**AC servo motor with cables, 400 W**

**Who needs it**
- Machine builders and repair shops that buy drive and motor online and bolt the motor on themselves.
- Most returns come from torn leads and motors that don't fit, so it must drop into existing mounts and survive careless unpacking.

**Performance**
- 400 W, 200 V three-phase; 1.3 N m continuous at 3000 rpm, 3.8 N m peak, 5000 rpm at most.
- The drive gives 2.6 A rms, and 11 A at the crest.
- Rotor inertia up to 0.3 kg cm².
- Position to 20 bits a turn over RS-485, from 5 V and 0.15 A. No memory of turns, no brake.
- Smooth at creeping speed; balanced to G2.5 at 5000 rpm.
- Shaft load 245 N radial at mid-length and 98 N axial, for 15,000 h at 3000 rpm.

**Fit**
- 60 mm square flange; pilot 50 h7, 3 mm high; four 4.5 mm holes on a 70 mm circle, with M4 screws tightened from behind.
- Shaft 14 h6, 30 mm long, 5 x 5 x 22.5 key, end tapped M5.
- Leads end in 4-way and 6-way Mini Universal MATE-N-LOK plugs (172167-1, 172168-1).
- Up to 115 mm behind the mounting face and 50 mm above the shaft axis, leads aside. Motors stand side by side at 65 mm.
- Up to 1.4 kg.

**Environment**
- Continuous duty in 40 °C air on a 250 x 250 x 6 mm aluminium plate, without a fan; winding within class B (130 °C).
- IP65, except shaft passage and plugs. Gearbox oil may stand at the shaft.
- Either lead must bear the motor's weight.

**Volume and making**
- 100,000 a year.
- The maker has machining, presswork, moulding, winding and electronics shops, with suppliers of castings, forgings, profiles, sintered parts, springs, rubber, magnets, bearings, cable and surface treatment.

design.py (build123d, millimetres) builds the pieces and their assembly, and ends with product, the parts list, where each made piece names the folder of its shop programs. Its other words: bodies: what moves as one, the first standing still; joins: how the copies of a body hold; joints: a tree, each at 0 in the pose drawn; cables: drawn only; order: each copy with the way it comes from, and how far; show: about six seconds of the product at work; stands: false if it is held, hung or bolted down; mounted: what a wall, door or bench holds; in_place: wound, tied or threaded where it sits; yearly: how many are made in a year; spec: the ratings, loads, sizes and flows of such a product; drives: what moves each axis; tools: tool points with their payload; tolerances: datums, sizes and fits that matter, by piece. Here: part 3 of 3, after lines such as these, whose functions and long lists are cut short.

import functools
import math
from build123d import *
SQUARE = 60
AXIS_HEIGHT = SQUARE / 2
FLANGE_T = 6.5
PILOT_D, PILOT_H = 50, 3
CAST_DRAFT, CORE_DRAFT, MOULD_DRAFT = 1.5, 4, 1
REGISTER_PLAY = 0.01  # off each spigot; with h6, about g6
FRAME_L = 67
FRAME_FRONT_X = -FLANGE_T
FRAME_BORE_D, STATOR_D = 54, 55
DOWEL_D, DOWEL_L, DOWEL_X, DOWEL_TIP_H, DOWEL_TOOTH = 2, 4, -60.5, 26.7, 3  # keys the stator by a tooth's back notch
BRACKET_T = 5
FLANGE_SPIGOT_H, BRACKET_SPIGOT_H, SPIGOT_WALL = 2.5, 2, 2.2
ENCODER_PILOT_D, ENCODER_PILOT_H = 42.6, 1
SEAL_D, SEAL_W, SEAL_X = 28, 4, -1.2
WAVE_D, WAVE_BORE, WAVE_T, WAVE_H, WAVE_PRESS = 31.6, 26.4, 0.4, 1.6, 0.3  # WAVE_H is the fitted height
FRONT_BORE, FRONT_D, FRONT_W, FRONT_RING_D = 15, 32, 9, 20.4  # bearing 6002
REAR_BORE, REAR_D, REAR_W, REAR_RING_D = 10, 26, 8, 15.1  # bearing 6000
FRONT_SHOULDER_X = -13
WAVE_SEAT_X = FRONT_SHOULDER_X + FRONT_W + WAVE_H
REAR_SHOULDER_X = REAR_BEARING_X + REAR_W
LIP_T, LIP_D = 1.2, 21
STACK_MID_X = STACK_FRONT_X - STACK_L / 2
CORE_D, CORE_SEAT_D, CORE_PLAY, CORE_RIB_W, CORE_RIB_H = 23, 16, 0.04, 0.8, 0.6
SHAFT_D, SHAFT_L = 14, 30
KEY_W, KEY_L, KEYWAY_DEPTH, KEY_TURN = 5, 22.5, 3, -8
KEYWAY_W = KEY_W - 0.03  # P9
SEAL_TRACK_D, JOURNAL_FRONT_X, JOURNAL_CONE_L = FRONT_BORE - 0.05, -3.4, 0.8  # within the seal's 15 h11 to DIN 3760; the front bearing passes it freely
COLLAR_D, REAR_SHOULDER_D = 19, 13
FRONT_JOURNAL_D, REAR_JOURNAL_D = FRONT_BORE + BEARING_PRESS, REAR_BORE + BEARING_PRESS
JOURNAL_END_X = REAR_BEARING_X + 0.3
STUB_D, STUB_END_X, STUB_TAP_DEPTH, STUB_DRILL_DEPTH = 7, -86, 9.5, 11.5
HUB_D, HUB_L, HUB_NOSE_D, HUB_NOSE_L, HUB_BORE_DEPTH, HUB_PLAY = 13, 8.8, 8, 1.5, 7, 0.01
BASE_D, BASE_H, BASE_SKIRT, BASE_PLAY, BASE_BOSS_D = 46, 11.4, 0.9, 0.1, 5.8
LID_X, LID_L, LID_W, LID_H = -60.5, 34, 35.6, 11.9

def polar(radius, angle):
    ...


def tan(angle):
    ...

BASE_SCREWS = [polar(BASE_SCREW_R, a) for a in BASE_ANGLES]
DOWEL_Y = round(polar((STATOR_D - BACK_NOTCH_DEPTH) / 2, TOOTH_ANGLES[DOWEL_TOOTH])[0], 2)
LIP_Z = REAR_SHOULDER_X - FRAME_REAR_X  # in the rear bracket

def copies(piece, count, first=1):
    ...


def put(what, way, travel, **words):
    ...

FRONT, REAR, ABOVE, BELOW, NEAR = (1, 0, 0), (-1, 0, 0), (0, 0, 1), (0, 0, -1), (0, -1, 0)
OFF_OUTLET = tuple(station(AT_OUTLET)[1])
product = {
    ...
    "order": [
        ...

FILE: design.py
        put("Crimp flange-1", OFF_OUTLET, 10), put("Outlet seal-1", OFF_OUTLET, 6), put("Encoder lead outlet-1", OFF_OUTLET, 4),
        put(copies("Outlet screw", 2), OFF_OUTLET, 8),
        put(["Power lead sleeve-1", "Encoder lead sleeve-1"], FRONT, 10),
        put("Wire marker-1", FRONT, 10),
        put("@power plug", FRONT, 10), put("@encoder plug", NEAR, 10),
        put(["Rating label-1", "Heat warning label-1"], NEAR, 3),
        put("Key-1", (0, *polar(1, 90 + KEY_TURN)), 6),
    ],
    "show": [{"move": {"shaft": 90}, "seconds": 0.8}, {"move": {"shaft": -90}, "seconds": 1.2}, {"move": {"shaft": 1080}, "seconds": 3, "steady": True}, {"move": {"shaft": 720}, "seconds": 1.2}],
    "stands": False,
    "mounted": ["Front flange-1"],
    # The lengths from the rear bearing's lip to the wave washer's seat keep its force between 34 and 60 N, and those in the encoder
    # the gap between disc and detector between 0.25 and 0.8.
    "tolerances": {
        "Front flange": {"general": "ISO 2768-mK", "datums": [[PILOT_D / 2 + 2, 0, 0], [PILOT_D / 2, 0, PILOT_H / 2]], "features": [
            {"at": [PILOT_D / 2, 0, PILOT_H / 2], "size": "h7"},
            {"at": [FRONT_D / 2, 0, FRONT_SHOULDER_X + FRONT_W / 2], "size": "H6", "position": 0.03, "ra": 0.8},
            {"at": [(FRAME_BORE_D - REGISTER_PLAY) / 2, 0, -FLANGE_T - FLANGE_SPIGOT_H / 2], "size": "h6", "position": 0.03},
            {"at": [SEAL_D / 2, 0, SEAL_X + SEAL_W / 2], "size": "H8", "position": 0.05},
            {"at": [SQUARE / 2 - 1, 0, -FLANGE_T], "place": 0.025},
            {"at": [(FRONT_D + WAVE_BORE) / 4, 0, WAVE_SEAT_X], "place": 0.025}]},
        "Frame": {"general": "ISO 2768-mK", "datums": [[SQUARE / 2 - 1, 0, -FRAME_L], [STATOR_D / 2, 0, -FRAME_L / 2]], "features": [
            {"at": [STATOR_D / 2, 0, -FRAME_L / 2], "size": "H6"},
            {"at": [FRAME_BORE_D / 2, 0, -FLANGE_SPIGOT_H], "size": "H7", "position": 0.03},
            {"at": [SQUARE / 2 - 1, 0, 0], "place": 0.03},
            {"at": [0, SQUARE / 2, LID_X - FRAME_FRONT_X], "place": 0.12},
            {"at": [DOWEL_Y, SQUARE / 2 - 1, DOWEL_X - FRAME_FRONT_X], "size": [-0.01, 0], "position": 0.1}]},  # K7
        "Rear bracket": {"general": "ISO 2768-mK", "datums": [[0, -(REAR_D / 2 + 2), -BRACKET_T - ENCODER_PILOT_H], [REAR_D / 2, 0, LIP_Z - REAR_W / 2]], "features": [
            {"at": [REAR_D / 2, 0, LIP_Z - REAR_W / 2], "size": "H6", "ra": 0.8},
            {"at": [(REAR_D + LIP_D) / 4, 0, LIP_Z], "place": 0.02},
            {"at": [(STATOR_D - REGISTER_PLAY) / 2, 0, BRACKET_SPIGOT_H / 2], "size": "h6", "position": 0.03},
            {"at": [SQUARE / 2 - 1, 0, 0], "place": 0.025},
            {"at": [ENCODER_PILOT_D / 2, 0, -BRACKET_T - ENCODER_PILOT_H / 3], "size": "h8", "position": 0.03},
            {"at": [0, SQUARE / 2 - BRACKET_T / 2 * tan(CAST_DRAFT), -BRACKET_T / 2], "place": 0.1}]},
        "Shaft": {"general": "ISO 2768-mK", "datums": [[REAR_SHOULDER_D / 2 - 0.5, 0, REAR_SHOULDER_X], [FRONT_JOURNAL_D / 2, 0, FRONT_SHOULDER_X + FRONT_W / 2]], "features": [
            {"at": [SHAFT_D / 2, 0, SHAFT_L / 2], "size": "h6", "position": 0.02, "ra": 0.8},
            {"at": [SEAL_TRACK_D / 2, 0, SEAL_X + SEAL_W / 2], "size": "h8", "position": 0.02, "ra": 0.4},
            {"at": [FRONT_JOURNAL_D / 2, 0, FRONT_SHOULDER_X + FRONT_W / 2], "size": "h5", "ra": 0.4},
            {"at": [(COLLAR_D + FRONT_BORE) / 4, 0, FRONT_SHOULDER_X], "place": 0.04},
            {"at": [REAR_JOURNAL_D / 2, 0, REAR_SHOULDER_X - REAR_W / 2], "size": "h5", "position": 0.01, "ra": 0.4},
            {"at": [CORE_SEAT_D / 2, 0, STACK_MID_X], "size": "h6", "position": 0.02},
            {"at": [STUB_D / 2, 0, (STUB_END_X + JOURNAL_END_X) / 2], "size": "h6", "position": 0.01},
            *[{"at": [side * KEYWAY_W / 2, SHAFT_D / 2 - KEYWAY_DEPTH / 2, SHAFT_L - KEY_L / 2], "place": 0.015} for side in (1, -1)]]},
        "Encoder hub": {"general": "ISO 2768-fH", "datums": [[HUB_D / 2 - 1, 0, 0], [(STUB_D + HUB_PLAY) / 2, 0, HUB_BORE_DEPTH / 2]], "features": [
            {"at": [(STUB_D + HUB_PLAY) / 2, 0, HUB_BORE_DEPTH / 2], "size": "H6"},
            {"at": [HUB_NOSE_D / 2, 0, HUB_L + HUB_NOSE_L / 2], "size": "h8", "position": 0.03},
            {"at": [HUB_D / 2 - 1, 0, HUB_L], "place": 0.02}]},
        "Encoder base": {"general": "ISO 2768-mK", "datums": [[BASE_SCREWS[2][0] + 2, BASE_SCREWS[2][1], 0]], "features": [
            {"at": [BASE_SCREWS[2][0] + 2, BASE_SCREWS[2][1], BASE_H], "place": 0.05}]},
    },
    "spec": {
        "grams": 1200, "volts": 200, "watts": 400, "ip": 65, "rpm": 5000,  # watts at the shaft; IP65 leaves out the shaft's passage and the plugs
        "mates": [["Front flange-1", "PCD 70"], ["Shaft-1", "M5"]],
        "loads": [{"on": "Shaft-1", "newtons": 245, "way": [0, 0, -1], "at": [SHAFT_L / 2, 0, AXIS_HEIGHT]},
                  {"on": "Shaft-1", "newtons": 98, "way": [-1, 0, 0], "at": [SHAFT_L, 0, AXIS_HEIGHT]},
                  {"joint": "shaft", "newton_metres": 3.8}],
    },
}
